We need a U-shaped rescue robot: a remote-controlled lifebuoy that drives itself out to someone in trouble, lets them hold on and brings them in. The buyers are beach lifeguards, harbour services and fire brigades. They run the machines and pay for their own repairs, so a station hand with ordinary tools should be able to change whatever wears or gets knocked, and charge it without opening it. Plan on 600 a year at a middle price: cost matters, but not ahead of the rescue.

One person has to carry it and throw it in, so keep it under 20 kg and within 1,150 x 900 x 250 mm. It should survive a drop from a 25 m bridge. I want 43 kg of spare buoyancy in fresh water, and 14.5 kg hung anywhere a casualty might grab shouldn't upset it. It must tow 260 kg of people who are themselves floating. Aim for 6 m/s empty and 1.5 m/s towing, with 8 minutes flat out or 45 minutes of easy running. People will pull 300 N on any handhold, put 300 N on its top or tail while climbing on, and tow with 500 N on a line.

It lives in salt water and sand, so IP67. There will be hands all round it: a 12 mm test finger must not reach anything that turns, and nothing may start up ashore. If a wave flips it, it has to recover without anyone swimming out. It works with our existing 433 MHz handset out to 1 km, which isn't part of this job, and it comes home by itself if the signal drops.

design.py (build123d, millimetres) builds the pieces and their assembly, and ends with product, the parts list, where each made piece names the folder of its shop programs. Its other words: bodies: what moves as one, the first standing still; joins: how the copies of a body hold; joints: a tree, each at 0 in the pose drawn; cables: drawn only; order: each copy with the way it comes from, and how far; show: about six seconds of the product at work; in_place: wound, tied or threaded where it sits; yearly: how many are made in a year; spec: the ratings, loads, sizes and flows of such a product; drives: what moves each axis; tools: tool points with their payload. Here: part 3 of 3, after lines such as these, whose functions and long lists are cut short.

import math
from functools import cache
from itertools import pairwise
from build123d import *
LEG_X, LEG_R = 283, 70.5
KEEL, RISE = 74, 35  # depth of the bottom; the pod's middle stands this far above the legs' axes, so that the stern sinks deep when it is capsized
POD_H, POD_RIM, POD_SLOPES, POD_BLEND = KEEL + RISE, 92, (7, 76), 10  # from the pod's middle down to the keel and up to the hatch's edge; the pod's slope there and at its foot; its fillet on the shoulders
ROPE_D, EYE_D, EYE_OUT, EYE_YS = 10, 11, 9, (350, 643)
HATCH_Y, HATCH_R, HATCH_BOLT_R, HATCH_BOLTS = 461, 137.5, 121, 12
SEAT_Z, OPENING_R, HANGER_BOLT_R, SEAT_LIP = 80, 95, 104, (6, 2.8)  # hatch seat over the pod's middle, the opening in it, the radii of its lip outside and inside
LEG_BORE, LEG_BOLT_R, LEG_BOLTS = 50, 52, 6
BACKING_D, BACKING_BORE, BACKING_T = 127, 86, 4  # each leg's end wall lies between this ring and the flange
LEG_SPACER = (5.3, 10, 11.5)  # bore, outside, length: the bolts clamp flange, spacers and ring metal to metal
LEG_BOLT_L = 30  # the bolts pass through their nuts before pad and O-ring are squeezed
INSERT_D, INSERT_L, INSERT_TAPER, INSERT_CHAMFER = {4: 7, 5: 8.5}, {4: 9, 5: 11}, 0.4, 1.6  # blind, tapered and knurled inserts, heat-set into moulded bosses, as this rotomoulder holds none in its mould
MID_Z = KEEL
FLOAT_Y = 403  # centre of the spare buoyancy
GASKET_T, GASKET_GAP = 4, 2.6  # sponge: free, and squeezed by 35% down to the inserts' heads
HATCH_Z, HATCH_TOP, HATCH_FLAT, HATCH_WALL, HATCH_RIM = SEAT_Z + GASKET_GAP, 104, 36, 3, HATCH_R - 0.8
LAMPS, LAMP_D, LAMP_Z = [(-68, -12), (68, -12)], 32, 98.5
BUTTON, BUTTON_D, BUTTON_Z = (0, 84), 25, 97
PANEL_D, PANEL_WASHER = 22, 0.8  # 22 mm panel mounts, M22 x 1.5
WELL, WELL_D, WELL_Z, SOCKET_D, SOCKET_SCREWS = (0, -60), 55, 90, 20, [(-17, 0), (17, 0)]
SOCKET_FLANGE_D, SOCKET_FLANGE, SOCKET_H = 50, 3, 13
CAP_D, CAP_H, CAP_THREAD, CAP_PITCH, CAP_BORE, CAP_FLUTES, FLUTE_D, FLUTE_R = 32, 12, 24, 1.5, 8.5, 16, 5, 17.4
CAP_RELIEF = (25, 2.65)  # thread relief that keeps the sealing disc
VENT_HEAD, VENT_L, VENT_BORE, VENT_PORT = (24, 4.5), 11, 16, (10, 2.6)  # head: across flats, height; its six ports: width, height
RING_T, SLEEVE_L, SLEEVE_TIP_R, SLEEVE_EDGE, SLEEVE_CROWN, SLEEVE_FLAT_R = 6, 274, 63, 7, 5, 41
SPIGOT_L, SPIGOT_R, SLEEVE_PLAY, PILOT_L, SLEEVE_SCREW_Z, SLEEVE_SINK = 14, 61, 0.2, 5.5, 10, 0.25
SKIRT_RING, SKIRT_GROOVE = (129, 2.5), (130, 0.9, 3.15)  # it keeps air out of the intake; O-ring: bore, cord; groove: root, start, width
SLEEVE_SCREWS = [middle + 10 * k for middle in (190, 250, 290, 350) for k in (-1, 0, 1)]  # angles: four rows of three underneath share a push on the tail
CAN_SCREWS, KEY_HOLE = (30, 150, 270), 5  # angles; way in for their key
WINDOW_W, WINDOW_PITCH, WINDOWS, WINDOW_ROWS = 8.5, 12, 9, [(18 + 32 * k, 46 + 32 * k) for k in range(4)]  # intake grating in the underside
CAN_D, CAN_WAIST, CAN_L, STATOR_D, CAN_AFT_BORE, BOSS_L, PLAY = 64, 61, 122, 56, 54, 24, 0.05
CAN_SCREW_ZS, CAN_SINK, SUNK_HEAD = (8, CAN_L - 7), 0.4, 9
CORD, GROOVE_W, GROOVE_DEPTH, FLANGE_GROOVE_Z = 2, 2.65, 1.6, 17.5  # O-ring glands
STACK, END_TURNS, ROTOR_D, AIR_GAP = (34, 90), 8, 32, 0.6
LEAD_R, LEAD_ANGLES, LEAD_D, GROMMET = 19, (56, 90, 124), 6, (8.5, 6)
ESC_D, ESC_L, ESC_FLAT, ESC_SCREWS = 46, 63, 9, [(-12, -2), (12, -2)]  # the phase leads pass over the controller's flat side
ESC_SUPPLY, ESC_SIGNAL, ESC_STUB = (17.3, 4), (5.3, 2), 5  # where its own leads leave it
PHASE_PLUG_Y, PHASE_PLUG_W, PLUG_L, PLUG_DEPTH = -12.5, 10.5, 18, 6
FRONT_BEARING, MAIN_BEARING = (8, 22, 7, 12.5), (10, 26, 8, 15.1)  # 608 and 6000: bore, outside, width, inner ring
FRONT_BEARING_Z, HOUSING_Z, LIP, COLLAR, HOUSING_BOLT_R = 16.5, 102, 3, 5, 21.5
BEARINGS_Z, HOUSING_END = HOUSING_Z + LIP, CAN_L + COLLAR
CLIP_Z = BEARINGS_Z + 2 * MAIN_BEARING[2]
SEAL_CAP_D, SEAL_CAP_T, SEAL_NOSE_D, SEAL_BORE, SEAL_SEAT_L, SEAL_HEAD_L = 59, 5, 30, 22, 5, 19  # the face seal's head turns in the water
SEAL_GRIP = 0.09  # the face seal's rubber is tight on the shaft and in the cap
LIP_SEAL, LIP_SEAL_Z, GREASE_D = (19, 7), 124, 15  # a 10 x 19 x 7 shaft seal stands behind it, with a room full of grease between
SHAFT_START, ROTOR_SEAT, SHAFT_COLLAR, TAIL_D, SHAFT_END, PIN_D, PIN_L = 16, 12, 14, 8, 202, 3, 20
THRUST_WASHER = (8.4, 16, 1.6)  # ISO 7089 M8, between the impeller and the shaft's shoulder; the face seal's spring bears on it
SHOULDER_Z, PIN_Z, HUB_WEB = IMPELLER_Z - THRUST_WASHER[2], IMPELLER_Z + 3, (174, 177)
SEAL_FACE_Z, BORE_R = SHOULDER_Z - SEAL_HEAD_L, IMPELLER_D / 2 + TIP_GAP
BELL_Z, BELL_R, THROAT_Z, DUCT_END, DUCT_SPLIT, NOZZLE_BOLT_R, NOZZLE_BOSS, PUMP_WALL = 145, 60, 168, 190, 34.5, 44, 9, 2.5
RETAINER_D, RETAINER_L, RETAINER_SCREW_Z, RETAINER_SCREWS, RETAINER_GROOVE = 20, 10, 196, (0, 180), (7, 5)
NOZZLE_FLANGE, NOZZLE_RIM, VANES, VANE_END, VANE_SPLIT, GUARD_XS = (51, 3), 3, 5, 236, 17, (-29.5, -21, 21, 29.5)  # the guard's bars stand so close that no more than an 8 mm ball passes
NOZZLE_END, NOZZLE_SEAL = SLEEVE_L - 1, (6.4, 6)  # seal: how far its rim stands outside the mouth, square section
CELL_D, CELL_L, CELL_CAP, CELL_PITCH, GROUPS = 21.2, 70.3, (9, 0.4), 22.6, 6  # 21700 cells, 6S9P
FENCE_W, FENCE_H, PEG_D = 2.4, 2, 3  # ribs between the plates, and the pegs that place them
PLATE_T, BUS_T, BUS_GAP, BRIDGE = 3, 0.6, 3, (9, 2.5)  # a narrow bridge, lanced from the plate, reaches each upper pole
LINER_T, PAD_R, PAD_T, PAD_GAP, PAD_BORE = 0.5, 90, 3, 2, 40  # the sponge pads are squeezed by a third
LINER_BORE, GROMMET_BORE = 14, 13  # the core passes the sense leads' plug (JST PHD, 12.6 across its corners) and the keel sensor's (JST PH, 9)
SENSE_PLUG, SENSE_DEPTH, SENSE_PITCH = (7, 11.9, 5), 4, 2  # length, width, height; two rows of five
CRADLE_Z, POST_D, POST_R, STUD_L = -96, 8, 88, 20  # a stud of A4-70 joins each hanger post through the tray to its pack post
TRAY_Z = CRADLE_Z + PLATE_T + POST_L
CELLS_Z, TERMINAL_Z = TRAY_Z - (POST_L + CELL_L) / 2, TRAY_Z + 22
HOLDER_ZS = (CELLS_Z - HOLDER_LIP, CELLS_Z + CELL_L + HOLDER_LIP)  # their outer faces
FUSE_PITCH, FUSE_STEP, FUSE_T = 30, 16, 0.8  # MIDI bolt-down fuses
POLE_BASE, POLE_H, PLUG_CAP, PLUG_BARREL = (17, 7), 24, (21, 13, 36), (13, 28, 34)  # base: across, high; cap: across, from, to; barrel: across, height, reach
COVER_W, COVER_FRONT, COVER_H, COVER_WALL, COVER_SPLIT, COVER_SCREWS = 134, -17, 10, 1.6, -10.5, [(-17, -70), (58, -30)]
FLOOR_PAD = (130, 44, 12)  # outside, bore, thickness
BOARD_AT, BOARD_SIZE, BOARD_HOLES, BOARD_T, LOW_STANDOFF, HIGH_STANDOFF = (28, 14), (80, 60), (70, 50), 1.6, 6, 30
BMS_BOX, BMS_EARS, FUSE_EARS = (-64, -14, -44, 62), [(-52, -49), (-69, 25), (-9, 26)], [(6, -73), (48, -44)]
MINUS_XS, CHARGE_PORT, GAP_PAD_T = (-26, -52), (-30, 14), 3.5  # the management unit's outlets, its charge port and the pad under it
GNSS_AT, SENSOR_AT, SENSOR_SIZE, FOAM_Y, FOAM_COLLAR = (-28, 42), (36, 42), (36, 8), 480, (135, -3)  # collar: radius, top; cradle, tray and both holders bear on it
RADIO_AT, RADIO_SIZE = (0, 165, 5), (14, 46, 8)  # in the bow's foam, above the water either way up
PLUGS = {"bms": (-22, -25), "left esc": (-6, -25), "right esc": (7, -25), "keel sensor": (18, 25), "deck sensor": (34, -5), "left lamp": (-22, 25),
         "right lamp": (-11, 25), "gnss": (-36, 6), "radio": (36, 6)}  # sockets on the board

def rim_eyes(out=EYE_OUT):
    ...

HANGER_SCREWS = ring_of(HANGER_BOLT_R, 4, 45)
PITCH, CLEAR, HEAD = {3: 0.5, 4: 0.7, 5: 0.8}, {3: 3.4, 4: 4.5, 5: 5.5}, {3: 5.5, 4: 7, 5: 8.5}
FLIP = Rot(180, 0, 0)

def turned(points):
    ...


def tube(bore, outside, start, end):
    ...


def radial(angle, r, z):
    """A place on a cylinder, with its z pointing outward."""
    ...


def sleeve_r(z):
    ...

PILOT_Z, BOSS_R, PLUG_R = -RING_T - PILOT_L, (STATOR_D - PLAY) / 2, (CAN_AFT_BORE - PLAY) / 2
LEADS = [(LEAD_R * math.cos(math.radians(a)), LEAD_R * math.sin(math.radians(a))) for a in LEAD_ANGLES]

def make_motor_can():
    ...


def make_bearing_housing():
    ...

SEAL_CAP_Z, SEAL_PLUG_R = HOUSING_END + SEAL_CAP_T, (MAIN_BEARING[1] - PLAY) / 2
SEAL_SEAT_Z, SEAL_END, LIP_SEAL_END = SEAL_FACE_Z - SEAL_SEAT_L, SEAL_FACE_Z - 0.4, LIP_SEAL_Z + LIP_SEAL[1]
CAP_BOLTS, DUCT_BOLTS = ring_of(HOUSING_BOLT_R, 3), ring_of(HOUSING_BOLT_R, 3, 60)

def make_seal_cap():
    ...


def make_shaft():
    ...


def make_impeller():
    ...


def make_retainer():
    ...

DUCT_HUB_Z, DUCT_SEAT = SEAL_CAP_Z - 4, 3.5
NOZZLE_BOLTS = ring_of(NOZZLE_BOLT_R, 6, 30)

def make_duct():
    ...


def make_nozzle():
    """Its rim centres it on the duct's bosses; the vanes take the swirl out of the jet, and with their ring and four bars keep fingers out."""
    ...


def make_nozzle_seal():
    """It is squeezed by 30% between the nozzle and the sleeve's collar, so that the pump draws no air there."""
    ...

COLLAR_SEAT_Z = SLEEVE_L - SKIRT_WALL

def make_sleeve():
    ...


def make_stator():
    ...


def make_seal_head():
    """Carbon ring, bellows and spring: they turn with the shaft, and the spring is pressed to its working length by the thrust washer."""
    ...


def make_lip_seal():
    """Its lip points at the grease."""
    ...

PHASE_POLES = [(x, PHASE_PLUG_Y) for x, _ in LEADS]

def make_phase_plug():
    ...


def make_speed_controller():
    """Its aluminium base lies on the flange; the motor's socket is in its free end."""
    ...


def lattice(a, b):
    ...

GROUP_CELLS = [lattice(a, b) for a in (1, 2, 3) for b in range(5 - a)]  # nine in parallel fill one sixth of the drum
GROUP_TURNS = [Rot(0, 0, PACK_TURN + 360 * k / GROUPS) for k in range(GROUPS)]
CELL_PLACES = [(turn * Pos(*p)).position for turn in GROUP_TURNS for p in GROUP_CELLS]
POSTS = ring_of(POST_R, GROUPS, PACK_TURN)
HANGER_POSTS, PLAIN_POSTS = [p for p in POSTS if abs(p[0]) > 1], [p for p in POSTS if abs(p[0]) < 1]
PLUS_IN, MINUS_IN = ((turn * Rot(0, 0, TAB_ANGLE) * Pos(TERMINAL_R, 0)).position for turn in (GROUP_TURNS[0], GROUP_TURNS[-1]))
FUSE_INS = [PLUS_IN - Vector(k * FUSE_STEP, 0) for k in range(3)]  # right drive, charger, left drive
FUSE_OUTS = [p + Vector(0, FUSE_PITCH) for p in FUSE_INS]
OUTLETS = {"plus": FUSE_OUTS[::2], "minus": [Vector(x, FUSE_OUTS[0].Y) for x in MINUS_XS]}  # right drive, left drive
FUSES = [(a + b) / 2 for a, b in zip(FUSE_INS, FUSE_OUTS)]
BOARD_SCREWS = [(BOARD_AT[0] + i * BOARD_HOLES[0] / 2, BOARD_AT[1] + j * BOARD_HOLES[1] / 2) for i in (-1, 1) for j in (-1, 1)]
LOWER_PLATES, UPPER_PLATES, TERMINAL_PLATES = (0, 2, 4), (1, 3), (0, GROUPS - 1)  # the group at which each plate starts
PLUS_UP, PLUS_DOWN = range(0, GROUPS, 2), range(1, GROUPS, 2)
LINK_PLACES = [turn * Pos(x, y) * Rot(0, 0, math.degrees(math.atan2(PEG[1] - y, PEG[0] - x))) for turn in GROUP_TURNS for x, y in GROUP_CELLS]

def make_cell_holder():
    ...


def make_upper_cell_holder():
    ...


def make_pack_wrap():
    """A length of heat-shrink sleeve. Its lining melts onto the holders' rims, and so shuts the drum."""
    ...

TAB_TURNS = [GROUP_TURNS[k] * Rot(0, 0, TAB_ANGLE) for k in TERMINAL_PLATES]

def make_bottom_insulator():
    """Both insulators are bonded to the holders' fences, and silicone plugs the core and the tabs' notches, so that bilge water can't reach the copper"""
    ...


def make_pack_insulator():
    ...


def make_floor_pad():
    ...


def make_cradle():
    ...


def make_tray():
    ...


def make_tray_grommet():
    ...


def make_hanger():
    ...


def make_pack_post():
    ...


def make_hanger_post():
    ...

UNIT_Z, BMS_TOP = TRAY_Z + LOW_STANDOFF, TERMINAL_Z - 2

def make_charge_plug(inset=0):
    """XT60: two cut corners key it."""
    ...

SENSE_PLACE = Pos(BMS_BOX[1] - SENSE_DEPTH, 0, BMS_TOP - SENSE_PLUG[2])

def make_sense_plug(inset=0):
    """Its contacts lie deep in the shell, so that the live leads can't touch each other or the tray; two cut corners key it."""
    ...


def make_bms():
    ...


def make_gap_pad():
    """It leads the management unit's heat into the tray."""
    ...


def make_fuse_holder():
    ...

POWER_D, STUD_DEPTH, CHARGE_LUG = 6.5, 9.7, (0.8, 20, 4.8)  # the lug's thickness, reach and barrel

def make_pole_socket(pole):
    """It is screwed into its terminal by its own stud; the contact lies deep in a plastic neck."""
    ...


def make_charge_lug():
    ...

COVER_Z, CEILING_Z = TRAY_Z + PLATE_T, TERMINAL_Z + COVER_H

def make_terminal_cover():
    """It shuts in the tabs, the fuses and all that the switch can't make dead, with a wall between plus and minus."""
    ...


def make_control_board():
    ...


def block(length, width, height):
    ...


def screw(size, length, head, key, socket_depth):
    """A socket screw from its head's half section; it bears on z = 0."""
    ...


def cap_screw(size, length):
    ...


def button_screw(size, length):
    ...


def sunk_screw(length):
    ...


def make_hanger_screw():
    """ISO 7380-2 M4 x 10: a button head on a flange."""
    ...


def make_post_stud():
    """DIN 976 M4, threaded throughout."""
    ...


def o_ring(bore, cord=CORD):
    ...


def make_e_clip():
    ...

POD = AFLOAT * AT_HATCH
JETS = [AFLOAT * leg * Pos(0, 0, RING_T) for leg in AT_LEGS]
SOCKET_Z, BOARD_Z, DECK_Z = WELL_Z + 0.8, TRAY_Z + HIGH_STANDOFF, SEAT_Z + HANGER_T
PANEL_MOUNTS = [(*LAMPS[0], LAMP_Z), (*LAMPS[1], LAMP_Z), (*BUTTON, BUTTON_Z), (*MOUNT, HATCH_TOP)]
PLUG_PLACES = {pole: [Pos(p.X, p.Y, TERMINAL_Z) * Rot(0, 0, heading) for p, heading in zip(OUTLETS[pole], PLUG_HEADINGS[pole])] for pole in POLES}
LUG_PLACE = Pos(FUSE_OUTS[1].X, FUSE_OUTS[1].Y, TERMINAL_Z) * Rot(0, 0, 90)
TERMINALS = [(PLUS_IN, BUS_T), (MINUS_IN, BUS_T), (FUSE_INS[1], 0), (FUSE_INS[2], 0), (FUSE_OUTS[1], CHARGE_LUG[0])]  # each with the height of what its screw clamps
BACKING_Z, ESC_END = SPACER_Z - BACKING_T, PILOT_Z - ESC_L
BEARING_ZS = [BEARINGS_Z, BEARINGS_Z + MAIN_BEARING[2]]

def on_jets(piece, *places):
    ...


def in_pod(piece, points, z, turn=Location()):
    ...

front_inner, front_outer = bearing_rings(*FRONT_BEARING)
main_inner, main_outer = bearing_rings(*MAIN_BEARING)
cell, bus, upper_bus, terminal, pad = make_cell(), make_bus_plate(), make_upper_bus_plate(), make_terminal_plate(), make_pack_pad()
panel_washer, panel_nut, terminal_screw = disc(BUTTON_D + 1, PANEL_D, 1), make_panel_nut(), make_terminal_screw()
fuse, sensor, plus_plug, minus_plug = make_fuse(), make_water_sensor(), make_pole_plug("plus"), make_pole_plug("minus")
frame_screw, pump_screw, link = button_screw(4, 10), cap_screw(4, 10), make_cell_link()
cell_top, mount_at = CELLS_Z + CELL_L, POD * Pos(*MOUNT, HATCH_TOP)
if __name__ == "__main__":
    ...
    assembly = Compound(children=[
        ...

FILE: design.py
        *on_jets(tube(LEAD_D, GROMMET[0] + 0.7, -0.7, GROMMET[1]), *[Pos(*p, PILOT_Z) for p in LEADS]),  # Lead grommet
        *on_jets(make_speed_controller(), Pos(0, 0, PILOT_Z)),  # Speed controller
        *on_jets(cap_screw(4, 70), *[Pos(*p, ESC_END) * FLIP for p in ESC_SCREWS]),  # Controller screw
        *on_jets(make_phase_plug(), Pos(0, 0, ESC_END + PLUG_DEPTH)),  # Phase plug
        *on_jets(o_ring(STATOR_D - 2 * CORD), Pos(0, 0, FLANGE_GROOVE_Z + GROOVE_W / 2)),  # Front O-ring
        *on_jets(make_motor_can()),  # Motor can
        *on_jets(sunk_screw(10), *[radial(a, CAN_D / 2 - CAN_SINK, z) for z in CAN_SCREW_ZS for a in CAN_SCREWS]),  # Can screw
        *on_jets(make_stator()),  # Stator
        *on_jets(tube(ROTOR_SEAT, ROTOR_D, *STACK)),  # Rotor
        *on_jets(make_shaft()),  # Shaft
        *on_jets(front_inner, Pos(0, 0, FRONT_BEARING_Z)),  # Front bearing inner
        *on_jets(front_outer, Pos(0, 0, FRONT_BEARING_Z)),  # Front bearing outer
        *on_jets(main_inner, *[Pos(0, 0, z) for z in BEARING_ZS]),  # Main bearing inner
        *on_jets(main_outer, *[Pos(0, 0, z) for z in BEARING_ZS]),  # Main bearing outer
        *on_jets(make_e_clip(), Pos(0, 0, CLIP_Z)),  # Shaft clip
        *on_jets(make_bearing_housing()),  # Bearing housing
        *on_jets(o_ring(CAN_AFT_BORE - 2 * CORD), Pos(0, 0, BEARINGS_Z + GROOVE_W / 2)),  # Aft O-ring
        *on_jets(o_ring(MAIN_BEARING[1] - 1), Pos(0, 0, HOUSING_END - GROOVE_W / 2)),  # Cap O-ring
        *on_jets(make_seal_head()),  # Face seal head
        *on_jets(tube(MAIN_BEARING[0] + 1, SEAL_BORE + SEAL_GRIP, SEAL_SEAT_Z, SEAL_FACE_Z)),  # Face seal seat
        *on_jets(make_lip_seal(), Pos(0, 0, LIP_SEAL_Z)),  # Lip seal
        *on_jets(make_seal_cap()),  # Seal cap
        *on_jets(sunk_screw(12), *[Pos(*p, SEAL_CAP_Z - 0.1) for p in CAP_BOLTS]),  # Seal cap screw
        *on_jets(turned([(0, 0), (1.2, 0), (PIN_D / 2, 0.3), (PIN_D / 2, PIN_L - 0.3), (1.2, PIN_L), (0, PIN_L)]), radial(0, -PIN_L / 2, PIN_Z)),  # Drive pin
        *on_jets(tube(*THRUST_WASHER[:2], 0, THRUST_WASHER[2]), Pos(0, 0, SHOULDER_Z)),  # Thrust washer
        *on_jets(make_duct()),  # Duct
        *on_jets(tube(4, 5, -8, 0), *[Pos(*p, DUCT_END) for p in NOZZLE_BOLTS]),  # Duct insert
        *on_jets(cap_screw(4, 16), *[Pos(*p, SEAL_CAP_Z + DUCT_SEAT) for p in DUCT_BOLTS]),  # Duct screw
        *on_jets(make_impeller()),  # Impeller
        *on_jets(make_retainer()),  # Retainer
        *on_jets(screw(4, 6, [(2, 0), (0, 0)], 2, 2.3), *[radial(a, RETAINER_GROOVE[0] / 2 + 6, RETAINER_SCREW_Z) for a in RETAINER_SCREWS]),  # Retainer screw
        *on_jets(make_nozzle()),  # Nozzle
        *on_jets(pump_screw, *[Pos(*p, DUCT_END + NOZZLE_FLANGE[1]) for p in NOZZLE_BOLTS]),  # Nozzle screw
        *on_jets(o_ring(*SKIRT_RING), Pos(0, 0, SKIRT_GROOVE[1] + SKIRT_GROOVE[2] / 2)),  # Skirt O-ring
        *on_jets(make_nozzle_seal(), Pos(0, 0, COLLAR_SEAT_Z - NOZZLE_SEAL[1])),  # Nozzle seal
        *on_jets(make_sleeve()),  # Sleeve
        *on_jets(sunk_screw(10), *[radial(a, sleeve_r(SLEEVE_SCREW_Z) - SLEEVE_SINK, SLEEVE_SCREW_Z) for a in SLEEVE_SCREWS]),  # Sleeve screw
        POD * Pos(0, 0, CRADLE_Z + 1.5 - FLOOR_PAD[2]) * make_floor_pad(),  # Floor pad-1
        POD * Pos(0, 0, CRADLE_Z) * sensor,  # Water sensor-1
        POD * Pos(*SENSOR_AT, DECK_Z) * FLIP * sensor,  # Water sensor-2
        POD * Pos(0, 0, CRADLE_Z) * make_cradle(),  # Cradle-1
        *in_pod(make_pack_post(), POSTS, CRADLE_Z + PLATE_T),  # Pack post
        *in_pod(frame_screw, POSTS, CRADLE_Z, FLIP),  # Cradle screw
        *[POD * Pos(0, 0, z) * pad for z in (CRADLE_Z + PLATE_T + PAD_GAP + 0.2 - PAD_T, TRAY_Z - PAD_GAP - 0.2)],  # Pack pad
        POD * Pos(0, 0, HOLDER_ZS[0] - FENCE_H - LINER_T) * make_bottom_insulator(),  # Bottom insulator-1
        POD * Pos(0, 0, HOLDER_ZS[1] + FENCE_H) * make_pack_insulator(),  # Pack insulator-1
        *[POD * Pos(0, 0, HOLDER_ZS[0] - BUS_T) * GROUP_TURNS[k] * bus for k in LOWER_PLATES],  # Bus plate
        *[POD * Pos(0, 0, CELLS_Z) * place * link for place in LINK_PLACES],  # Cell link
        *[POD * Pos(0, 0, HOLDER_ZS[1]) * GROUP_TURNS[k] * upper_bus for k in UPPER_PLATES],  # Upper bus plate
        *[POD * Pos(0, 0, HOLDER_ZS[1]) * turn * terminal for turn in TAB_TURNS],  # Terminal plate
        POD * Pos(0, 0, HOLDER_ZS[0]) * make_cell_holder(),  # Cell holder-1
        POD * Pos(0, 0, HOLDER_ZS[1]) * make_upper_cell_holder(),  # Upper cell holder-1
        POD * Pos(0, 0, HOLDER_ZS[0] - FENCE_H) * make_pack_wrap(),  # Pack wrap-1
        *[POD * Pos(p) * (Pos(0, 0, cell_top) * FLIP if k // len(GROUP_CELLS) in PLUS_DOWN else Pos(0, 0, CELLS_Z)) * cell for k, p in enumerate(CELL_PLACES)],  # Cell
        POD * Pos(0, 0, TRAY_Z) * make_tray(),  # Tray-1
        POD * Pos(0, 0, TRAY_Z) * make_tray_grommet(),  # Tray grommet-1
        *in_pod(frame_screw, PLAIN_POSTS, TRAY_Z + PLATE_T),  # Tray screw
        *in_pod(tube(3, 4.2, 0, LOW_STANDOFF), BMS_EARS + FUSE_EARS, TRAY_Z),  # Low standoff
        *in_pod(tube(3, 4.2, 0, HIGH_STANDOFF), BOARD_SCREWS + COVER_SCREWS, TRAY_Z),  # Board standoff
        POD * Pos(0, 0, (COVER_Z + UNIT_Z - GAP_PAD_T) / 2) * make_gap_pad(),  # Gap pad-1
        POD * make_bms(),  # Battery management unit-1
        POD * Pos(*CHARGE_PORT, BMS_TOP - PLUG_DEPTH) * make_charge_plug(),  # Charge plug-1
        POD * SENSE_PLACE * make_sense_plug(),  # Sense plug-1
        POD * make_fuse_holder(),  # Fuse holder-1
        *in_pod(fuse, FUSES[::2], TERMINAL_Z),  # Drive fuse
        *in_pod(fuse, FUSES[1:2], TERMINAL_Z),  # Charge fuse
        *in_pod(button_screw(3, 6), BMS_EARS + FUSE_EARS, UNIT_Z + 1.5),  # Unit screw
        *in_pod(make_pole_socket("plus"), OUTLETS["plus"], TERMINAL_Z),  # Plus socket
        *in_pod(make_pole_socket("minus"), OUTLETS["minus"], TERMINAL_Z),  # Minus socket
        *[POD * place * plus_plug for place in PLUG_PLACES["plus"]],  # Plus plug
        *[POD * place * minus_plug for place in PLUG_PLACES["minus"]],  # Minus plug
        POD * LUG_PLACE * make_charge_lug(),  # Charge lug-1
        *[POD * Pos(p.X, p.Y, TERMINAL_Z + stack) * terminal_screw for p, stack in TERMINALS],  # Terminal screw
        POD * make_terminal_cover(),  # Terminal cover-1
        *in_pod(button_screw(3, 8), COVER_SCREWS, CEILING_Z + COVER_WALL),  # Cover screw
        *in_pod(make_control_board(), [BOARD_AT], BOARD_Z),  # Control board
        *in_pod(button_screw(3, 8), BOARD_SCREWS, BOARD_Z + BOARD_T),  # Board screw
        *in_pod(make_post_stud(), HANGER_POSTS, TRAY_Z + (PLATE_T + STUD_L) / 2),  # Post stud
        *in_pod(make_hanger_post(), HANGER_POSTS, TRAY_Z + PLATE_T),  # Hanger post
        POD * Pos(0, 0, SEAT_Z) * make_hanger(),  # Hanger-1
        *in_pod(button_screw(4, 12), HANGER_POSTS, DECK_Z),  # Post screw
        *in_pod(make_hanger_screw(), HANGER_SCREWS, DECK_Z),  # Hanger screw
        *in_pod(block(28, 28, 7), [GNSS_AT], DECK_Z),  # Satellite antenna
        POD * Pos(RADIO_AT) * Rot(90, 0, 0) * block(*RADIO_SIZE),  # Radio antenna-1
    ])


# ---------------------------------------------------------------- product
def copies(name, count, first=1):
    return [f"{name}-{k}" for k in range(first, first + count)]


def made(name, material, finish, **more):
    return {name: {"folder": name.lower().replace(" ", "_"), "material": material, "finish": finish, **more}}


def stainless(name, standard):
    return {name: {"bought": standard, "material": "stainless steel 316", "finish": "stainless steel"}}


def bought(name, what, finish, grams, **more):
    return {name: {"bought": what, "finish": finish, "grams": grams, **more}}


def thread(male, d, pitch, start, end):
    return {"male": male, "d": d, "pitch": pitch, "from": list(start), "to": list(end)}


def terminals(points, top):
    return [thread(False, 5, PITCH[5], (p.X, p.Y, top), (p.X, p.Y, top - 11)) for p in points]


def put(names, way, travel):
    return {"put": [names] if isinstance(names, str) else names, "from": list(way), "travel": travel}


ABOVE, BELOW, AFT, AHEAD = (0, 0, 1), (0, 0, -1), (0, -1, 0), (0, 1, 0)
SIDES = ("left", "right")


def side_on(names, angles, travel):
    return [put(name, (math.cos(math.radians(a)), 0, math.sin(math.radians(a))), travel) for name, a in zip(names, angles)]


def of_jet(k):
    """Names the copies that belong to thruster k: one, or a list of count."""
    return lambda name, count=0: copies(name, count, k * count + 1) if count else f"{name}-{k + 1}"


def rotor_copies(k):
    n = of_jet(k)
    return [*map(n, ("Shaft", "Rotor", "Front bearing inner", "Shaft clip", "Face seal head", "Thrust washer", "Drive pin", "Impeller", "Retainer")), *n("Main bearing inner", 2), *n("Retainer screw", 2)]


def jet_joins(k):
    n = of_jet(k)
    return [[n("Rotor"), n("Shaft"), "glue"], [n("Front bearing inner"), n("Shaft"), "press"], [n("Drive pin"), n("Shaft"), "press"],
            *([ring, n("Shaft"), "press"] for ring in n("Main bearing inner", 2)), [n("Shaft clip"), n("Shaft"), "snap"],
            # the face seal grips by its rubber bellows and cup; each half is drawn as one solid
            [n("Face seal head"), n("Shaft"), "press"], [n("Face seal seat"), n("Seal cap"), "press"], [n("Lip seal"), n("Seal cap"), "press"],
            [n("Stator"), n("Motor can"), "glue"], [n("Nozzle seal"), n("Sleeve"), "glue"],
            *([insert, n("Duct"), "press"] for insert in n("Duct insert", 6)), *([grommet, n("Leg flange"), "press"] for grommet in n("Lead grommet", 3)),
            *([nut, n("Backing ring"), "press"] for nut in n("Leg nut", LEG_BOLTS) + n("Backing nut", 2)), [n("Backing pad"), n("Backing ring"), "glue"],
            [n("Phase plug"), n("Speed controller"), "press"]]  # plugs hold by their tight shells and sprung contacts


def backing_order(k):
    """The ring goes in through the hatch and round the shoulder, before the foam is poured."""
    n, side = of_jet(k), 2 * k - 1
    way = [(LEG_X, LEG_SPACER[2] + BACKING_T / 2), (282, 100), (279, 200), (272, 250), (260, 300), (235, 360), (150, HATCH_Y), (0, HATCH_Y)]
    return [{"group": f"{SIDES[k]} backing", "steps": [{"put": [n("Backing ring")]}, put(n("Leg nut", LEG_BOLTS) + n("Backing nut", 2), AHEAD, 10), put(n("Backing pad"), AFT, 15)]},
            {"put": [f"@{SIDES[k]} backing"], "path": [*([side * (b[0] - a[0]), b[1] - a[1], 0] for a, b in pairwise(way)), [0, 0, 2 * POD_H + RISE]]},
            put(n("Leg spacer", LEG_BOLTS), AFT, 20), put(n("Backing screw", 2), AFT, 30)]


def jet_order(k):
    n, side = of_jet(k), SIDES[k]
    rings = list(zip(n("Main bearing inner", 2), n("Main bearing outer", 2)))
    return [
        {"group": f"{side} spindle", "steps": [
            {"put": [n("Shaft")]}, *(put(list(pair), AFT, 120) for pair in rings), put(n("Shaft clip"), (-1, 0, 0), 25),
            put(n("Bearing housing"), AHEAD, 125), put(n("Cap O-ring"), AFT, 100),
            {"group": f"{side} seal cap", "steps": [{"put": [n("Seal cap")]}, put(n("Lip seal"), AHEAD, 20), put(n("Face seal seat"), AFT, 15)]},
            put(f"@{side} seal cap", AFT, 105), put(n("Seal cap screw", 3), AFT, 30),
            put(n("Face seal head"), AFT, 80), put(n("Thrust washer"), AFT, 65), put(n("Drive pin"), (1, 0, 0), 30),
            put(n("Rotor"), AHEAD, 85), put([n("Front bearing inner"), n("Front bearing outer")], AHEAD, 20), put(n("Aft O-ring"), AHEAD, 100)]},
        {"group": f"{side} can", "steps": [{"put": [n("Motor can")]}, put(n("Stator"), AHEAD, 110)]},
        {"group": f"{side} motor", "steps": [
            {"put": [n("Leg flange")]}, put(n("Lead grommet", 3), AHEAD, 15), put([n("Skirt O-ring"), n("Front O-ring")], AFT, 25), put(f"@{side} can", AFT, 35),
            *side_on(n("Can screw", 6)[:3], CAN_SCREWS, 15), put(f"@{side} spindle", AFT, 120), *side_on(n("Can screw", 6)[3:], CAN_SCREWS, 15),
            put(n("Speed controller"), AHEAD, 20), put(n("Controller screw", 2), AHEAD, 80),
            put(n("Phase plug"), AHEAD, 20), put(n("Leg O-ring"), AHEAD, 110)]},  # the plug is soldered on once the leads are through the flange
        put(f"@{side} motor", AFT, 115),  # a cord draws its leads ahead of it to the hatch
        put(n("Bolt seal", LEG_BOLTS), AFT, 30), put(n("Leg bolt", LEG_BOLTS), AFT, 40),
        {"group": f"{side} duct", "steps": [{"put": [n("Duct")]}, put(n("Duct insert", 6), AFT, 15)]},
        put(f"@{side} duct", AFT, 100), put(n("Duct screw", 3), AFT, 100), put(n("Impeller"), AFT, 65), put(n("Retainer"), AFT, 35),
        *side_on(n("Retainer screw", 2), RETAINER_SCREWS, 12),
        put(n("Nozzle"), AFT, 40), put(n("Nozzle screw", 6), AFT, 30),
        {"group": f"{side} sleeve", "steps": [{"put": [n("Sleeve")]}, put(n("Nozzle seal"), AHEAD, 280)]},
        put(f"@{side} sleeve", AFT, 285), *side_on(n("Sleeve screw", len(SLEEVE_SCREWS)), SLEEVE_SCREWS, 15)]


def cable(d, finish, points, start, end):
    """A lead through world points, which leaves the first along start and meets the last along end."""
    points = [Vector(p) for p in points]
    ways = [Vector(start), *((b - a).normalized() + (c - b).normalized() for a, b, c in zip(points, points[1:], points[2:])), Vector(end)]
    return {"d": d, "finish": finish, "through": [["hull", [round(v, 2) for v in p], [round(v, 3) for v in w.normalized()]] for p, w in zip(points, ways)]}


def pod(*points):
    return [(POD * Pos(p)).position for p in points]


def plug(name, above=0):
    x, y = PLUGS[name]
    return BOARD_AT[0] + x, BOARD_AT[1] + y, BOARD_Z + BOARD_T + above


def down_leg(k, x, z, stub):
    """The way from the pod through the shoulder to a speed controller."""
    side = 2 * k - 1
    return [*pod((side * 205 + x, -130, z - RISE / 4), (side * 262 + x, -215, z - 0.8 * RISE), (side * LEG_X + x, -290, z - RISE), (side * LEG_X + x, -320, z - RISE)), (JETS[k] * Pos(x, z, ESC_END - stub)).position]


def power_lead(pole, k, *way):
    place, x = PLUG_PLACES[pole][1 - k] * Pos(PLUG_BARREL[2], 0, PLUG_BARREL[1]), ESC_SUPPLY[0] * (1 if pole == "plus" else -1)
    return cable(POWER_D, "red rubber" if pole == "plus" else "black rubber", [*pod(place.position, *way), *down_leg(k, x, ESC_SUPPLY[1], ESC_STUB)], place.x_axis.direction, AFT)


def phase_lead(jet, lead, pole, finish):
    """From the winding through the flange, over the controller's flat and round a loop into the plug."""
    (x, y), plug_z, bend = lead, ESC_END + PLUG_DEPTH - PLUG_L, 20
    middle = (y + pole[1]) / 2
    loop = [(middle + bend * math.cos(a), plug_z - 35 - bend * math.sin(a)) for a in (math.radians(30 * k) for k in range(7))]
    way = [(y, STACK[0] - END_TURNS), (y, PILOT_Z), (y, ESC_END), *loop, (pole[1], plug_z)]
    return cable(LEAD_D, finish, [(jet * Pos(x, *p)).position for p in way], AHEAD, AFT)


def sense_pin(pin):
    return (SENSE_PLACE * Pos(SENSE_PLUG[0], SENSE_PITCH * (pin // 2 - 2), SENSE_PITCH * (pin % 2 - 0.5))).position

def sense_lead(pin, group, z):
    """A lead that was welded to its plate's inner corner before the plate was laid. It runs through a gap in the fence and up the core to the management unit's plug."""
    at = lambda *p: (GROUP_TURNS[group] * Pos(*p)).position
    way = [at(*lattice(0.75, -0.2), z), at(10, -2.9, z), at(7, -2, z), at(4.4, -1.3, z + 1.2), at(3.4, -1, z + 4)]
    way += [at(3.6, 1.2, z + 30), at(3.6, 1.2, TRAY_Z - 6), at(3.6, 1.2, TRAY_Z + 5)] if z < TRAY_Z - 20 else [at(3.4, -1, TRAY_Z + 5)]
    return cable(1.2, "grey rubber", pod(*way, sense_pin(pin)), way[1] - way[0], (-1, 0, 0))


def thermistor_lead(pin, x):
    """One of the pair that runs from the bead on an inner cell's side up the core."""
    return cable(1.2, "grey rubber", pod((x, CELL_PITCH - CELL_D / 2 - 0.6, CELLS_Z + CELL_L / 2), (x - 2, 4.6, TRAY_Z - 16), (x - 2.4, 4.4, TRAY_Z + 5), sense_pin(pin)), ABOVE, (-1, 0, 0))


def charge_lead(side, finish):
    """From the socket in the hatch to the plug in the management unit's charge port."""
    x, y = CHARGE_PORT[0] + side * 3.6, CHARGE_PORT[1]
    loop = [(side * 3 + u, v, z - side * 2) for u, v, z in ((-5, -64, 58), (-22, -72, 54), (-46, -70, 56), (-54, -44, 60), (-38, -10, 62))]
    return cable(3.5, finish, pod((side * 4, WELL[1], SOCKET_Z - 18), *loop, (x, y - 3, 48), (x, y, BMS_TOP - PLUG_DEPTH + PLUG_L)), BELOW, BELOW)


# Rails: the pack gives 22.2 V (25.2 V full); both drives at their rated power take 205 A at 21.1 V, and 266 A at their peak.
#   Plus goes to three fuses on one bar; minus returns through the management unit's electronic switch, rated 300 A.
#   Each cell's ribbon, 0.225 mm2 and 7.3 long, carries 23 A (30 A at peak) and melts from 200 A: in 16 ms at the 540 A that eight neighbours feed into a shorted cell.
#   Each speed controller takes 103 A (133 A at peak) through its own 150 A fuse and two plugged 10 mm2 leads, and drives its stator over three plugged 8 mm2 leads, without sensors.
#   A whole charge at full power lasts 10.5 minutes and warms the cells by 29 K and the management unit, with its tray, by 10 K; it cuts back at 70 C.
#   The charge socket, 25.2 V, 10 A, has 2.5 mm2 leads to the management unit's charge port, which has the 30 A fuse and a switch of its own:
#   the pack charges while the robot is off, the socket's pins are dead until a charger drives them, and the drives' switch stays open while one does.
#   The control board takes 22.2 V, 0.3 A from the management unit's fused outlet and makes 5 V, 1 A (lamps, water sensors) and 3.3 V, 0.3 A (logic, radio, receiver).
# Signals: board to each controller (throttle, telemetry), to both lamps, to both water sensors and by coax to both antennas.
#   The controllers' plugs are JST XH and the sensors' JST PH, so that neither fits the other's socket.
#   The power button goes straight to the management unit: off opens the electronic switch, which cuts both drives.
#   On only arms them: they run once the sensor in the keel or the one under the hatch finds water.
#   Seven sense leads bring the plates' voltages to that unit, and two more join the thermistor on a cell; the plug's tenth pole is empty.
#   The board is varnished against drips. It steers by gyro and satellites; it reads its compass only while the drives' leads carry no current.
# The hatch's leads have 80 mm of slack or more, so that it can be lifted and unplugged. The plugs on the signal leads aren't drawn
cables = [
    power_lead("plus", 1, (105, -30, 36), (170, -72, 16)),
    power_lead("plus", 0, (-52, 2, 42), (-92, -10, 42), (-120, -44, 38), (-150, -88, 18)),
    power_lead("minus", 0, (-116, -33, 30), (-172, -76, 14)),
    power_lead("minus", 1, (26, -68, 42), (76, -70, 36), (135, -88, 18)),
    *(phase_lead(jet, *lead) for jet in JETS for lead in zip(LEADS, PHASE_POLES, ("yellow rubber", "blue rubber", "orange rubber"))),
    cable(3, "white rubber", [*pod(plug("left esc"), (20, -8, 37), (6, 4, 42), (-16, 4, 30), (-44, -4, 24), (-90, -16, 20), (-150, -66, 4)), *down_leg(0, *ESC_SIGNAL, 0)], ABOVE, AFT),
    cable(3, "white rubber", [*pod(plug("right esc"), (46, -11, 40), (80, -14, 34), (112, -32, 18), (160, -76, 4)), *down_leg(1, *ESC_SIGNAL, 0)], ABOVE, AFT),
    cable(3.5, "grey rubber", pod((-20, 26, BMS_TOP), (-19, 23, 34), (-11, 12, 50), (0, -2, 51), (5.5, -10, 38), plug("bms")), ABOVE, BELOW),
    *(sense_lead(pin, group, HOLDER_ZS[0] - BUS_T - 0.6) for pin, group in zip((2, 7, 4), LOWER_PLATES)),
    *(sense_lead(pin, group, HOLDER_ZS[1] + BUS_T + 0.6) for pin, group in zip((1, 6, 0, 3), UPPER_PLATES + TERMINAL_PLATES)),
    thermistor_lead(8, -0.6), thermistor_lead(9, 0.6),
    cable(3, "black rubber", pod((0, 0, CRADLE_Z), (0, 0, TRAY_Z - 10), (0, 0, TRAY_Z + 5), (8, 2, 6), (26, 18, 9), (42, 56, 6), (46, 74, 25), (46, 58, 45), (46, 41, 33), plug("keel sensor")), ABOVE, BELOW),
    cable(3, "black rubber", pod((*SENSOR_AT, DECK_Z), (37, 40, 70), (48, 25, 54), (60, 11, 40), plug("deck sensor")), BELOW, BELOW),
    cable(3, "yellow rubber", pod((*LAMPS[0], LAMP_Z + PANEL_WASHER - 22), (-66, 2, 58), (-58, 48, 52), (-30, 72, 52), (-4, 58, 52), plug("left lamp", 14), plug("left lamp")), BELOW, BELOW),
    cable(3, "yellow rubber", pod((*LAMPS[1], LAMP_Z + PANEL_WASHER - 22), (70, 2, 58), (64, 50, 58), (40, 74, 56), (20, 58, 52), plug("right lamp", 14), plug("right lamp")), BELOW, BELOW),
    cable(3, "blue rubber", pod((*BUTTON, BUTTON_Z + PANEL_WASHER - 30), (-10, 84, 44), (-42, 70, 38), (-67, 34, 34), (-68, 14, 34), (-56, 7, 34), (-46, 17, 33), (-44, 34, 26), (-44, 38, BMS_TOP)), BELOW, BELOW),
    cable(3.5, "red rubber", pod((LUG_PLACE * Pos(CHARGE_LUG[1], 0, CHARGE_LUG[2] / 2)).position, (14, 6, 16), (2, 14, 12), (BMS_BOX[1], 15, TRAY_Z + 16)), AHEAD, (-1, 0, 0)),
    charge_lead(1, "red rubber"), charge_lead(-1, "black rubber"),
    cable(1.4, "grey rubber", pod((GNSS_AT[0], GNSS_AT[1] - 14, DECK_Z + 3), (GNSS_AT[0] + 2, 16, 79), plug("gnss", 24), plug("gnss")), AFT, BELOW),
    cable(1.4, "grey rubber", pod(Vector(RADIO_AT) + Vector(0, -RADIO_SIZE[2], 16), (5, 96, 22), (30, 84, 14), (62, 62, 26), (66, 34, 42), plug("radio", 12), plug("radio")), AFT, BELOW),
]

ALUMINIUM, SHEET, GLASS_NYLON = "aluminium 6061-T6", "aluminium 5052-H32", "PA6-GF30"
SPONGE = "foam"  # closed-cell silicone sponge
CELLS, HOLDERS, RPM = len(CELL_PLACES), ("Cell holder-1", "Upper cell holder-1"), 7000
SWITCH, FACE_SEAL = "22 mm latching push switch IP67, 24 V 3 A", "mechanical face seal 10 x 22, carbon on ceramic, NBR bellows and cup"
MOTOR = "frameless brushless motor 56 x 56, 22.2 V 2000 W"
POLE_SOCKET, POLE_PLUG = (f"touch-proof single-pole {what}, keyed, 160 A" for what in ("battery socket with an M5 stud", "right-angle battery plug for 10 mm2"))
product = {
    "name": "U-shaped water rescue robot",
    "yearly": 600,
    "pieces": {
        **made("Hull", "HDPE", "#f2902e plastic"),
        **made("Bumper", "rubber EPDM", "black rubber"),
        **made("Hatch", "ASA", "#1c1c1e plastic"),
        **made("Hatch gasket", SPONGE, "#d8742c rubber"),
        **made("Accessory mount", ALUMINIUM, "#141416 paint"),
        **made("Charge cap", ALUMINIUM, "#ee4a50 paint", threads=[thread(False, CAP_THREAD, CAP_PITCH, (0, 0, 0), (0, 0, CAP_BORE - CAP_RELIEF[1]))]),
        **made("Cap seal", "silicone", "#d8742c rubber"),
        **made("Socket gasket", "silicone", "black rubber"),
        **made("Backing ring", SHEET, "aluminium"),
        **made("Backing pad", "rubber EPDM", "black rubber"),
        **made("Leg flange", ALUMINIUM, "aluminium"),
        **made("Motor can", ALUMINIUM, "aluminium"),
        **made("Bearing housing", ALUMINIUM, "aluminium"),
        **made("Seal cap", ALUMINIUM, "aluminium"),
        **made("Shaft", "stainless steel 316", "stainless steel"),
        **made("Retainer", "stainless steel 316", "stainless steel"),
        **made("Impeller", GLASS_NYLON, "white plastic"),
        **made("Duct", GLASS_NYLON, "black plastic"),
        **made("Nozzle", GLASS_NYLON, "black plastic"),
        **made("Nozzle seal", SPONGE, "black rubber"),
        **made("Sleeve", "ASA", "#dc3540 plastic"),
        **made("Floor pad", "foam", "dark grey foam"),
        **made("Cradle", SHEET, "aluminium"),
        **made("Tray", SHEET, "aluminium"),
        **made("Hanger", SHEET, "aluminium"),
        **made("Pack post", ALUMINIUM, "aluminium"),
        **made("Hanger post", ALUMINIUM, "aluminium"),
        **made("Pack pad", SPONGE, "#d8742c rubber"),
        **made("Pack insulator", "PC", "black plastic"),
        **made("Bottom insulator", "PC", "black plastic"),
        **made("Cell holder", "PC-ABS V0", "black plastic"),
        **made("Upper cell holder", "PC-ABS V0", "black plastic"),
        **made("Terminal cover", "PC-ABS V0", "black plastic"),
        **made("Bus plate", "copper", "copper"),
        **made("Upper bus plate", "copper", "copper"),
        **made("Terminal plate", "copper", "copper", set=True),
        **made("Control board", "FR4", "green plastic"),
        **bought("Buoyancy foam", "two-part polyurethane resin, poured, rises rigid and closed-celled to 32 kg/m3", "#e8dca8 plastic", 540, material="resin"),
        **bought("Grab line", "braided polyester rope 10 mm", "white fabric", 100, material="fabric"),
        **bought("Hull insert", "blind knurled heat-set insert M5 with a head, stainless", "stainless steel", 4.2, material="stainless steel 316",
                 threads=[thread(False, 5, PITCH[5], (0, 0, GASKET_GAP), (0, 0, 2 - INSERT_L[5]))]),
        **bought("Hanger insert", "blind knurled heat-set insert M4, stainless", "stainless steel", 1.7, material="stainless steel 316",
                 threads=[thread(False, 4, PITCH[4], (0, 0, 0), (0, 0, 2 - INSERT_L[4]))]),
        **bought("Lamp", "22 mm LED signal lamp, yellow, IP67, 5 V 0.5 W", "#f4ee2a plastic", 14, threads=[thread(True, PANEL_D, 1.5, (0, 0, 0), (0, 0, -17))]),
        **bought("Power switch", SWITCH, "#4c4d50 paint", 28, threads=[thread(True, PANEL_D, 1.5, (0, 0, 0), (0, 0, -20))]),
        **bought("Power button", SWITCH, "#8e9094 paint", 4),
        **bought("Sealing washer", "silicone sealing washer 22 x 26 x 1", "black rubber", 0.2, material="silicone"),
        **bought("Panel nut", "panel nut M22 x 1.5", "black plastic", 1.5, threads=[thread(False, PANEL_D, 1.5, (0, 0, 0), (0, 0, -4))]),
        **bought("Charge socket", "flange socket, two poles, keyed, IP68, 30 V 30 A", "#3a3a3c plastic", 16,
                 threads=[thread(True, CAP_THREAD, CAP_PITCH, (0, 0, SOCKET_H), (0, 0, SOCKET_FLANGE + 1))]),
        **bought("Speed controller", "potted sensorless brushless speed controller, reversible, 34 V 160 A", "#24457c plastic", 180),
        **bought("Phase plug", "three-pole motor plug with 6 mm bullet contacts, keyed, 150 A", "#e8c020 plastic", 18),
        **bought("Stator", MOTOR, "copper", 520),
        **bought("Rotor", MOTOR, "steel", 290),
        **bought("Face seal head", FACE_SEAL, "stainless steel", 10),
        **bought("Face seal seat", FACE_SEAL, "white ceramic", 4),
        **bought("Lip seal", "radial shaft seal 10 x 19 x 7, NBR, stainless spring", "black rubber", 2, material="rubber NBR"),
        **bought("Bolt seal", "bonded sealing washer M5, stainless with an NBR lip", "stainless steel", 0.4, material="stainless steel 316"),
        **bought("Leg spacer", "round spacer for M5, 5.3 x 10 x 11.5, aluminium", "aluminium", 1.8, material=ALUMINIUM),
        **bought("Lead grommet", "single-wire seal 6 x 9.2, silicone", "black rubber", 0.2, material="silicone"),
        **bought("Cell", "21700 tabless lithium-ion cell 3.7 V 4 Ah 45 A, 6 milliohm", "#3c9a5c plastic", 67, material="nickel-plated steel"),
        **bought("Battery management unit", "potted battery management unit 6S 300 A with protection, electronic switch, separate charge port, balancer and thermistor", "#b02828 paint", 240,
                 threads=terminals((MINUS_IN, *OUTLETS["minus"]), TERMINAL_Z)),
        **bought("Pack wrap", "heat-shrink sleeve, PVC, adhesive-lined, 320 lay-flat, cut to 77", "#2a62b8 plastic", 19, material="PVC"),
        **bought("Cell link", "copper bonding ribbon 1.5 x 0.15", "copper", 0.025, material="copper"),
        **bought("Sense plug", "JST PHD plug, 2 x 5 poles, keyed, 3 A", "white plastic", 0.5),
        **bought("Gap pad", "self-adhesive thermal gap pad, silicone, 3 W/m K, 46 x 102 x 3.5", "light grey rubber", 40, material="silicone"),
        **bought("Charge plug", "XT60 plug, two poles, keyed, 30 A", "#e8c020 plastic", 4),
        **bought("Plus socket", f"{POLE_SOCKET}, red", "red plastic", 14, threads=[thread(True, 5, PITCH[5], (0, 0, 0), (0, 0, -STUD_DEPTH))]),
        **bought("Minus socket", f"{POLE_SOCKET}, black", "black plastic", 13, threads=[thread(True, 5, PITCH[5], (0, 0, 0), (0, 0, -STUD_DEPTH))]),
        **bought("Plus plug", f"{POLE_PLUG}, red", "red plastic", 20),
        **bought("Minus plug", f"{POLE_PLUG}, black", "black plastic", 19),
        **bought("Fuse holder", "three-way MIDI fuse holder M5 with a common input bar, 32 V 300 A", "black plastic", 60, threads=terminals(FUSE_INS + FUSE_OUTS, TERMINAL_Z - FUSE_T)),
        **bought("Drive fuse", "MIDI bolt-down fuse 32 V 150 A", "#e890b0 plastic", 4),
        **bought("Charge fuse", "MIDI bolt-down fuse 32 V 30 A", "#e88a28 plastic", 4),
        **bought("Terminal screw", "socket screw M5 x 12 with captive spring and flat washers", "stainless steel", 4, material="stainless steel 316",
                 threads=[thread(True, 5, PITCH[5], (0, 0, 0), (0, 0, -STUD_DEPTH))]),
        **bought("Charge lug", "tinned copper ring lug 2.5 mm2 M5", "tin", 1.3, material="copper"),
        **bought("Tray grommet", f"open grommet for a 16 mm hole in 3 mm sheet, bore {GROMMET_BORE}", "black rubber", 0.7, material="rubber EPDM"),
        **bought("Vent valve", "battery vent M22 x 1.5: ePTFE breather membrane with spring relief at 4 kPa, IP68", "black plastic", 7,
                 threads=[thread(True, PANEL_D, 1.5, (0, 0, 0), (0, 0, -VENT_L))]),
        **bought("Water sensor", "radar water-entry sensor, potted, 5 V 0.2 W", "black plastic", 12),
        **bought("Satellite antenna", "active GPS and BeiDou patch antenna 28 x 28, 3.3 V", "#c8a878 ceramic", 14),
        **bought("Radio antenna", "low-profile 433 MHz antenna", "black plastic", 8),
        **{name: {"bought": standard, "material": "stainless steel 420"} for name, standard in (
            ("Front bearing inner", "BEARING 608"), ("Front bearing outer", "BEARING 608"), ("Main bearing inner", "BEARING 6000"), ("Main bearing outer", "BEARING 6000"))},
        **{name: {"bought": standard} for name, standard in (
            ("Socket insert", "INSERT M3x5"), ("Mount insert", "INSERT M4x6"), ("Duct insert", "INSERT M4x8"),
            ("Low standoff", "STANDOFF M3x6"), ("Board standoff", "STANDOFF M3x30"))},
        **{name: {"bought": standard, "material": "rubber NBR"} for name, standard in (
            ("Front O-ring", "ORING 52x2"), ("Aft O-ring", "ORING 50x2"), ("Cap O-ring", "ORING 25x2"), ("Skirt O-ring", "ORING 129x2.5"), ("Leg O-ring", "ORING 118x4"))},
        # These screws have a locking patch or thread locker, and those that clamp plastic are tightened to 0.5 N m, the leg bolts to 4 N m
        # Wet screws and the spigots of the can are set in sealing compound, which keeps sea water out from between steel and aluminium
        **stainless("Hatch screw", "ISO7380 M5x12"), **stainless("Leg bolt", f"ISO4762 M5x{LEG_BOLT_L}"), **stainless("Backing screw", "ISO7380 M4x20"),
        **stainless("Leg nut", "CLINCH M5"), **stainless("Backing nut", "CLINCH M4"), **stainless("Cover screw", "ISO7380 M3x8"),
        **stainless("Controller screw", "ISO4762 M4x70"), **stainless("Duct screw", "ISO4762 M4x16"), **stainless("Nozzle screw", "ISO4762 M4x10"),
        **stainless("Accessory screw", "ISO7380 M3x4"), **stainless("Can screw", "ISO10642 M4x10"), **stainless("Seal cap screw", "ISO10642 M4x12"),
        **stainless("Mount screw", "ISO7380 M4x16"), **stainless("Sleeve screw", "ISO10642 M4x10"),
        **bought("Hanger screw", "flanged button head socket screw M4 x 10, ISO 7380-2", "stainless steel", 1.7, material="stainless steel 316",
                 threads=[thread(True, 4, PITCH[4], (0, 0, 0), (0, 0, -10))]),
        **stainless("Cradle screw", "ISO7380 M4x10"), **stainless("Tray screw", "ISO7380 M4x10"), **stainless("Post screw", "ISO7380 M4x12"),
        **stainless("Socket screw", "ISO7380 M3x8"), **stainless("Board screw", "ISO7380 M3x8"), **stainless("Unit screw", "ISO7380 M3x6"),
        **stainless("Retainer screw", "ISO4026 M4x6"), **stainless("Drive pin", "ISO2338 3x20"), **stainless("Shaft clip", "DIN6799 8"),
        **stainless("Thrust washer", "ISO7089 M8"), **stainless("Post stud", f"ROD M4x{STUD_L}"),
    },
    "bodies": {"hull": ["Hull-1"], "button": ["Power button-1"], **{f"{side} rotor": rotor_copies(k) for k, side in enumerate(SIDES)}},
    "joins": [
        # all inserts are melted in, the hull's through a jig; their knurls stand 0.4 beyond the pockets and aren't drawn
        *([insert, "Hull-1", "press"] for insert in copies("Hull insert", HATCH_BOLTS) + copies("Hanger insert", 4)),
        ["Bumper-1", "Hull-1", "clamp"],
        *([insert, "Hatch-1", "press"] for insert in copies("Socket insert", 2) + copies("Mount insert", 3)),
        *jet_joins(0), *jet_joins(1),
        *([standoff, "Tray-1", "press"] for standoff in copies("Low standoff", 5) + copies("Board standoff", 6)),
        # the cells are bonded into their holders and these to the posts, so that no knock goes through the tabs
        *([piece, holder, "glue"] for piece in copies("Cell", CELLS) + copies("Pack post", GROUPS) for holder in HOLDERS),
        # the upper plates' bridges are laser-welded to the cells' poles, and the ribbons to the lower poles and plates
        *([cell, plate, "weld"] for group, plate in enumerate(("Terminal plate-1", *(f"Upper bus plate-{k}" for k in (1, 1, 2, 2)), "Terminal plate-2"))
          for cell in copies("Cell", len(GROUP_CELLS), 1 + group * len(GROUP_CELLS))),
        *([f"Cell link-{k + 1}", end, "weld"] for k in range(CELLS) for end in (f"Cell-{k + 1}", f"Bus plate-{k // (2 * len(GROUP_CELLS)) + 1}")),
        *([plate, HOLDERS[0], "glue"] for plate in copies("Bus plate", len(LOWER_PLATES))),
        *([sheet, holder, "glue"] for holder, insulator in zip(HOLDERS, ("Bottom insulator-1", "Pack insulator-1")) for sheet in ("Pack wrap-1", insulator)),
        *([f"{pole} plug-{k}", f"{pole} socket-{k}", "press"] for pole in ("Plus", "Minus") for k in (1, 2)), ["Charge plug-1", "Battery management unit-1", "press"],
        ["Gap pad-1", "Tray-1", "glue"], ["Sense plug-1", "Battery management unit-1", "press"],
        ["Tray grommet-1", "Tray-1", "snap"],  # its rubber lips are pushed through the hole
        ["Floor pad-1", "Cradle-1", "glue"], ["Water sensor-1", "Cradle-1", "glue"], ["Water sensor-2", "Hanger-1", "glue"],
        ["Satellite antenna-1", "Hanger-1", "glue"], ["Radio antenna-1", "Buoyancy foam-1", "glue"],
    ],
    "joints": [{"name": f"{side} impeller", "type": "hinge", "on": "hull", "moves": f"{side} rotor", "at": list((jet * Pos(0, 0, BEARING_ZS[1])).position), "axis": list(AHEAD)}
               for side, jet in zip(SIDES, JETS)]
    + [{"name": "power button", "type": "slide", "on": "hull", "moves": "button", "at": list(pod((*BUTTON, BUTTON_Z))[0]), "axis": list(BELOW), "range": [0, 2]}],
    "drives": [{"joint": f"{side} impeller", "by": [f"Stator-{k + 1}", f"Rotor-{k + 1}"], "rated": 2.5, "peak": 3.2, "speed": 6 * RPM, "brake": False} for k, side in enumerate(SIDES)],
    # Further aft it bears less before it rears: a lifebuoy's 14.5 kg against the pod or on the grab line, 12 kg on the web's middle, 10 kg on the handles.
    # Capsized, it lies on its high foredeck 14 degrees down by the stern, with 85 of water over the nozzles' mouths and more as the stern sinks:
    # the pumps run backward and turn it end over end, which takes 13.5 N m at most.
    # The 260 kg that it tows are people who float
    "tools": [{"on": "Hull-1", "at": [0, FLOAT_Y, 0], "payload_kg": 43}],
    "cables": cables,
    "order": [
        {"put": ["Hull-1"]}, put(copies("Hull insert", HATCH_BOLTS) + copies("Hanger insert", 4), ABOVE, 40), *backing_order(0), *backing_order(1),
        {"put": ["Buoyancy foam-1"], "in_place": "poured"},  # in two pours round a former, bow down and then level between dams
        {"put": ["Radio antenna-1"], "path": [[0, -RADIO_AT[1], 0], [0, 0, 2 * POD_H]]},
        *jet_order(0), *jet_order(1),
        {"group": "drum", "steps": [
            {"put": ["Cell holder-1"]}, put(copies("Cell", CELLS), ABOVE, 20), put("Upper cell holder-1", ABOVE, 20), put("Pack wrap-1", ABOVE, 85),
            put(copies("Bus plate", 3), BELOW, 20), put(copies("Cell link", CELLS), BELOW, 20), put("Bottom insulator-1", BELOW, 20),
            # the tabs still stand upright, so insulator, pad and tray come straight down over the sense leads; the tabs are then folded onto their terminals
            put(copies("Upper bus plate", 2) + copies("Terminal plate", 2), ABOVE, 20), put("Pack insulator-1", ABOVE, 60)]},
        {"group": "tray", "steps": [
            {"put": ["Tray-1"]}, put(copies("Low standoff", 5) + copies("Board standoff", 6), BELOW, 40), put(["Gap pad-1", "Tray grommet-1"], ABOVE, 40),
            put(["Battery management unit-1", "Fuse holder-1"], ABOVE, 40), put(copies("Unit screw", 5), ABOVE, 40), put([*copies("Drive fuse", 2), "Charge fuse-1"], ABOVE, 20)]},
        {"group": "battery", "steps": [
            {"put": ["Cradle-1"]}, put("Pack pad-1", ABOVE, 20), put("@drum", ABOVE, 20), put("Pack pad-2", ABOVE, 60),
            put(copies("Pack post", GROUPS), ABOVE, 90), put(copies("Cradle screw", GROUPS), BELOW, 20), put("@tray", ABOVE, 60),
            put(copies("Tray screw", 2) + copies("Post stud", 4), ABOVE, 40), put(copies("Hanger post", 4), ABOVE, 40),
            put("Water sensor-1", BELOW, 20), put("Floor pad-1", BELOW, 20), put("Sense plug-1", (1, 0, 0), 10),  # the sensor's plug is drawn up the core first
            put(["Charge lug-1", *copies("Plus socket", 2), *copies("Minus socket", 2)], ABOVE, 30), put(copies("Terminal screw", len(TERMINALS)), ABOVE, 30),
            put("Terminal cover-1", ABOVE, 100), put(copies("Cover screw", 2), ABOVE, 30),
            put("Control board-1", ABOVE, 90), put(copies("Board screw", 4), ABOVE, 30), put("Hanger-1", ABOVE, 20), put(copies("Post screw", 4), ABOVE, 20),
            put(["Satellite antenna-1", "Water sensor-2"], ABOVE, 20)]},
        put("@battery", ABOVE, 220), put(copies("Hanger screw", 4), ABOVE, 30),
        *({"put": [name], "path": [[0, 0, 14], [inward, 0, 0], [0, 0, 90]]} for name, inward in (("Plus plug-1", -30), ("Minus plug-2", 30))),
        put(["Plus plug-2", "Minus plug-1", "Charge plug-1"], ABOVE, 110),
        {"group": "hatch", "steps": [
            {"put": ["Hatch-1"]}, put(copies("Socket insert", 2) + copies("Mount insert", 3), ABOVE, 25), put([*copies("Sealing washer", len(PANEL_MOUNTS)), "Socket gasket-1"], ABOVE, 25),
            put([*copies("Lamp", 2), "Charge socket-1", "Vent valve-1"], ABOVE, 45), put(["Power switch-1", "Power button-1"], ABOVE, 45), put(copies("Panel nut", len(PANEL_MOUNTS)), BELOW, 40),
            put(copies("Socket screw", 2), ABOVE, 30), put("Accessory mount-1", ABOVE, 20), put([*copies("Mount screw", 3), "Accessory screw-1"], ABOVE, 25),
            {"group": "cap", "steps": [{"put": ["Charge cap-1"]}, put("Cap seal-1", BELOW, 15)]}, put("@cap", ABOVE, 25)]},
        put("Hatch gasket-1", ABOVE, 30), put("@hatch", ABOVE, 50), put(copies("Hatch screw", HATCH_BOLTS), ABOVE, 35),
        put("Bumper-1", AHEAD, 450), {"put": ["Grab line-1"], "in_place": "threaded"},
    ],
    "show": [
        {"move": {"power button": 2}, "seconds": 0.3}, {"move": {"power button": 0}, "seconds": 0.2},
        {"light": True, "seconds": 0.5},
        {"move": {"left impeller": 1440, "right impeller": 1440}, "seconds": 2, "steady": True},
        {"move": {"left impeller": 2160, "right impeller": 720}, "seconds": 1.2, "steady": True},
        {"move": {"left impeller": 1800, "right impeller": 360}, "seconds": 0.8, "steady": True},
        {"move": {"left impeller": 2880, "right impeller": 1440}, "seconds": 1.5, "steady": True},
    ],
    "spec": {
        "size": [810, 1010, 220], "grams": 15000, "volts": 22.2, "ip": 67,
        "loads": [{"on": "Hull-1", "newtons": 300, "way": list(AFT), "at": [390, 70, MID_Z]},  # a hand towed by a handle
                  {"on": "Hull-1", "newtons": 500, "way": [1, 0, 0], "at": list(rim_eyes()[0] + Vector(EYE_D / 2, 0, MID_Z))},  # a tow on the grab line
                  {"on": "Hatch-1", "newtons": 300, "way": list(BELOW), "at": list(pod((0, 45, HATCH_TOP))[0])},  # a hand that climbs on
                  {"on": "Sleeve-2", "newtons": 300, "way": list(BELOW), "at": list((JETS[1] * Pos(0, sleeve_r(250), 250)).position)},
                  {"on": "Cradle-1", "newtons": 920, "way": list(BELOW), "at": list(pod((0, 0, CRADLE_Z + PLATE_T))[0])},  # the battery in a knock of 20 g, which lasts only a moment
                  *({"joint": f"{side} impeller", "newton_metres": 3.2} for side in SIDES)],
        "flows": [{"of": "water", "bar": 0.5, "in": list((jet * Pos(0, -SPIGOT_R - 3, sum(WINDOW_ROWS[0]) / 2)).position),
                   "out": list((jet * Pos(0, 0, SLEEVE_L - 5)).position), "bore": 6} for jet in JETS],
    },
}
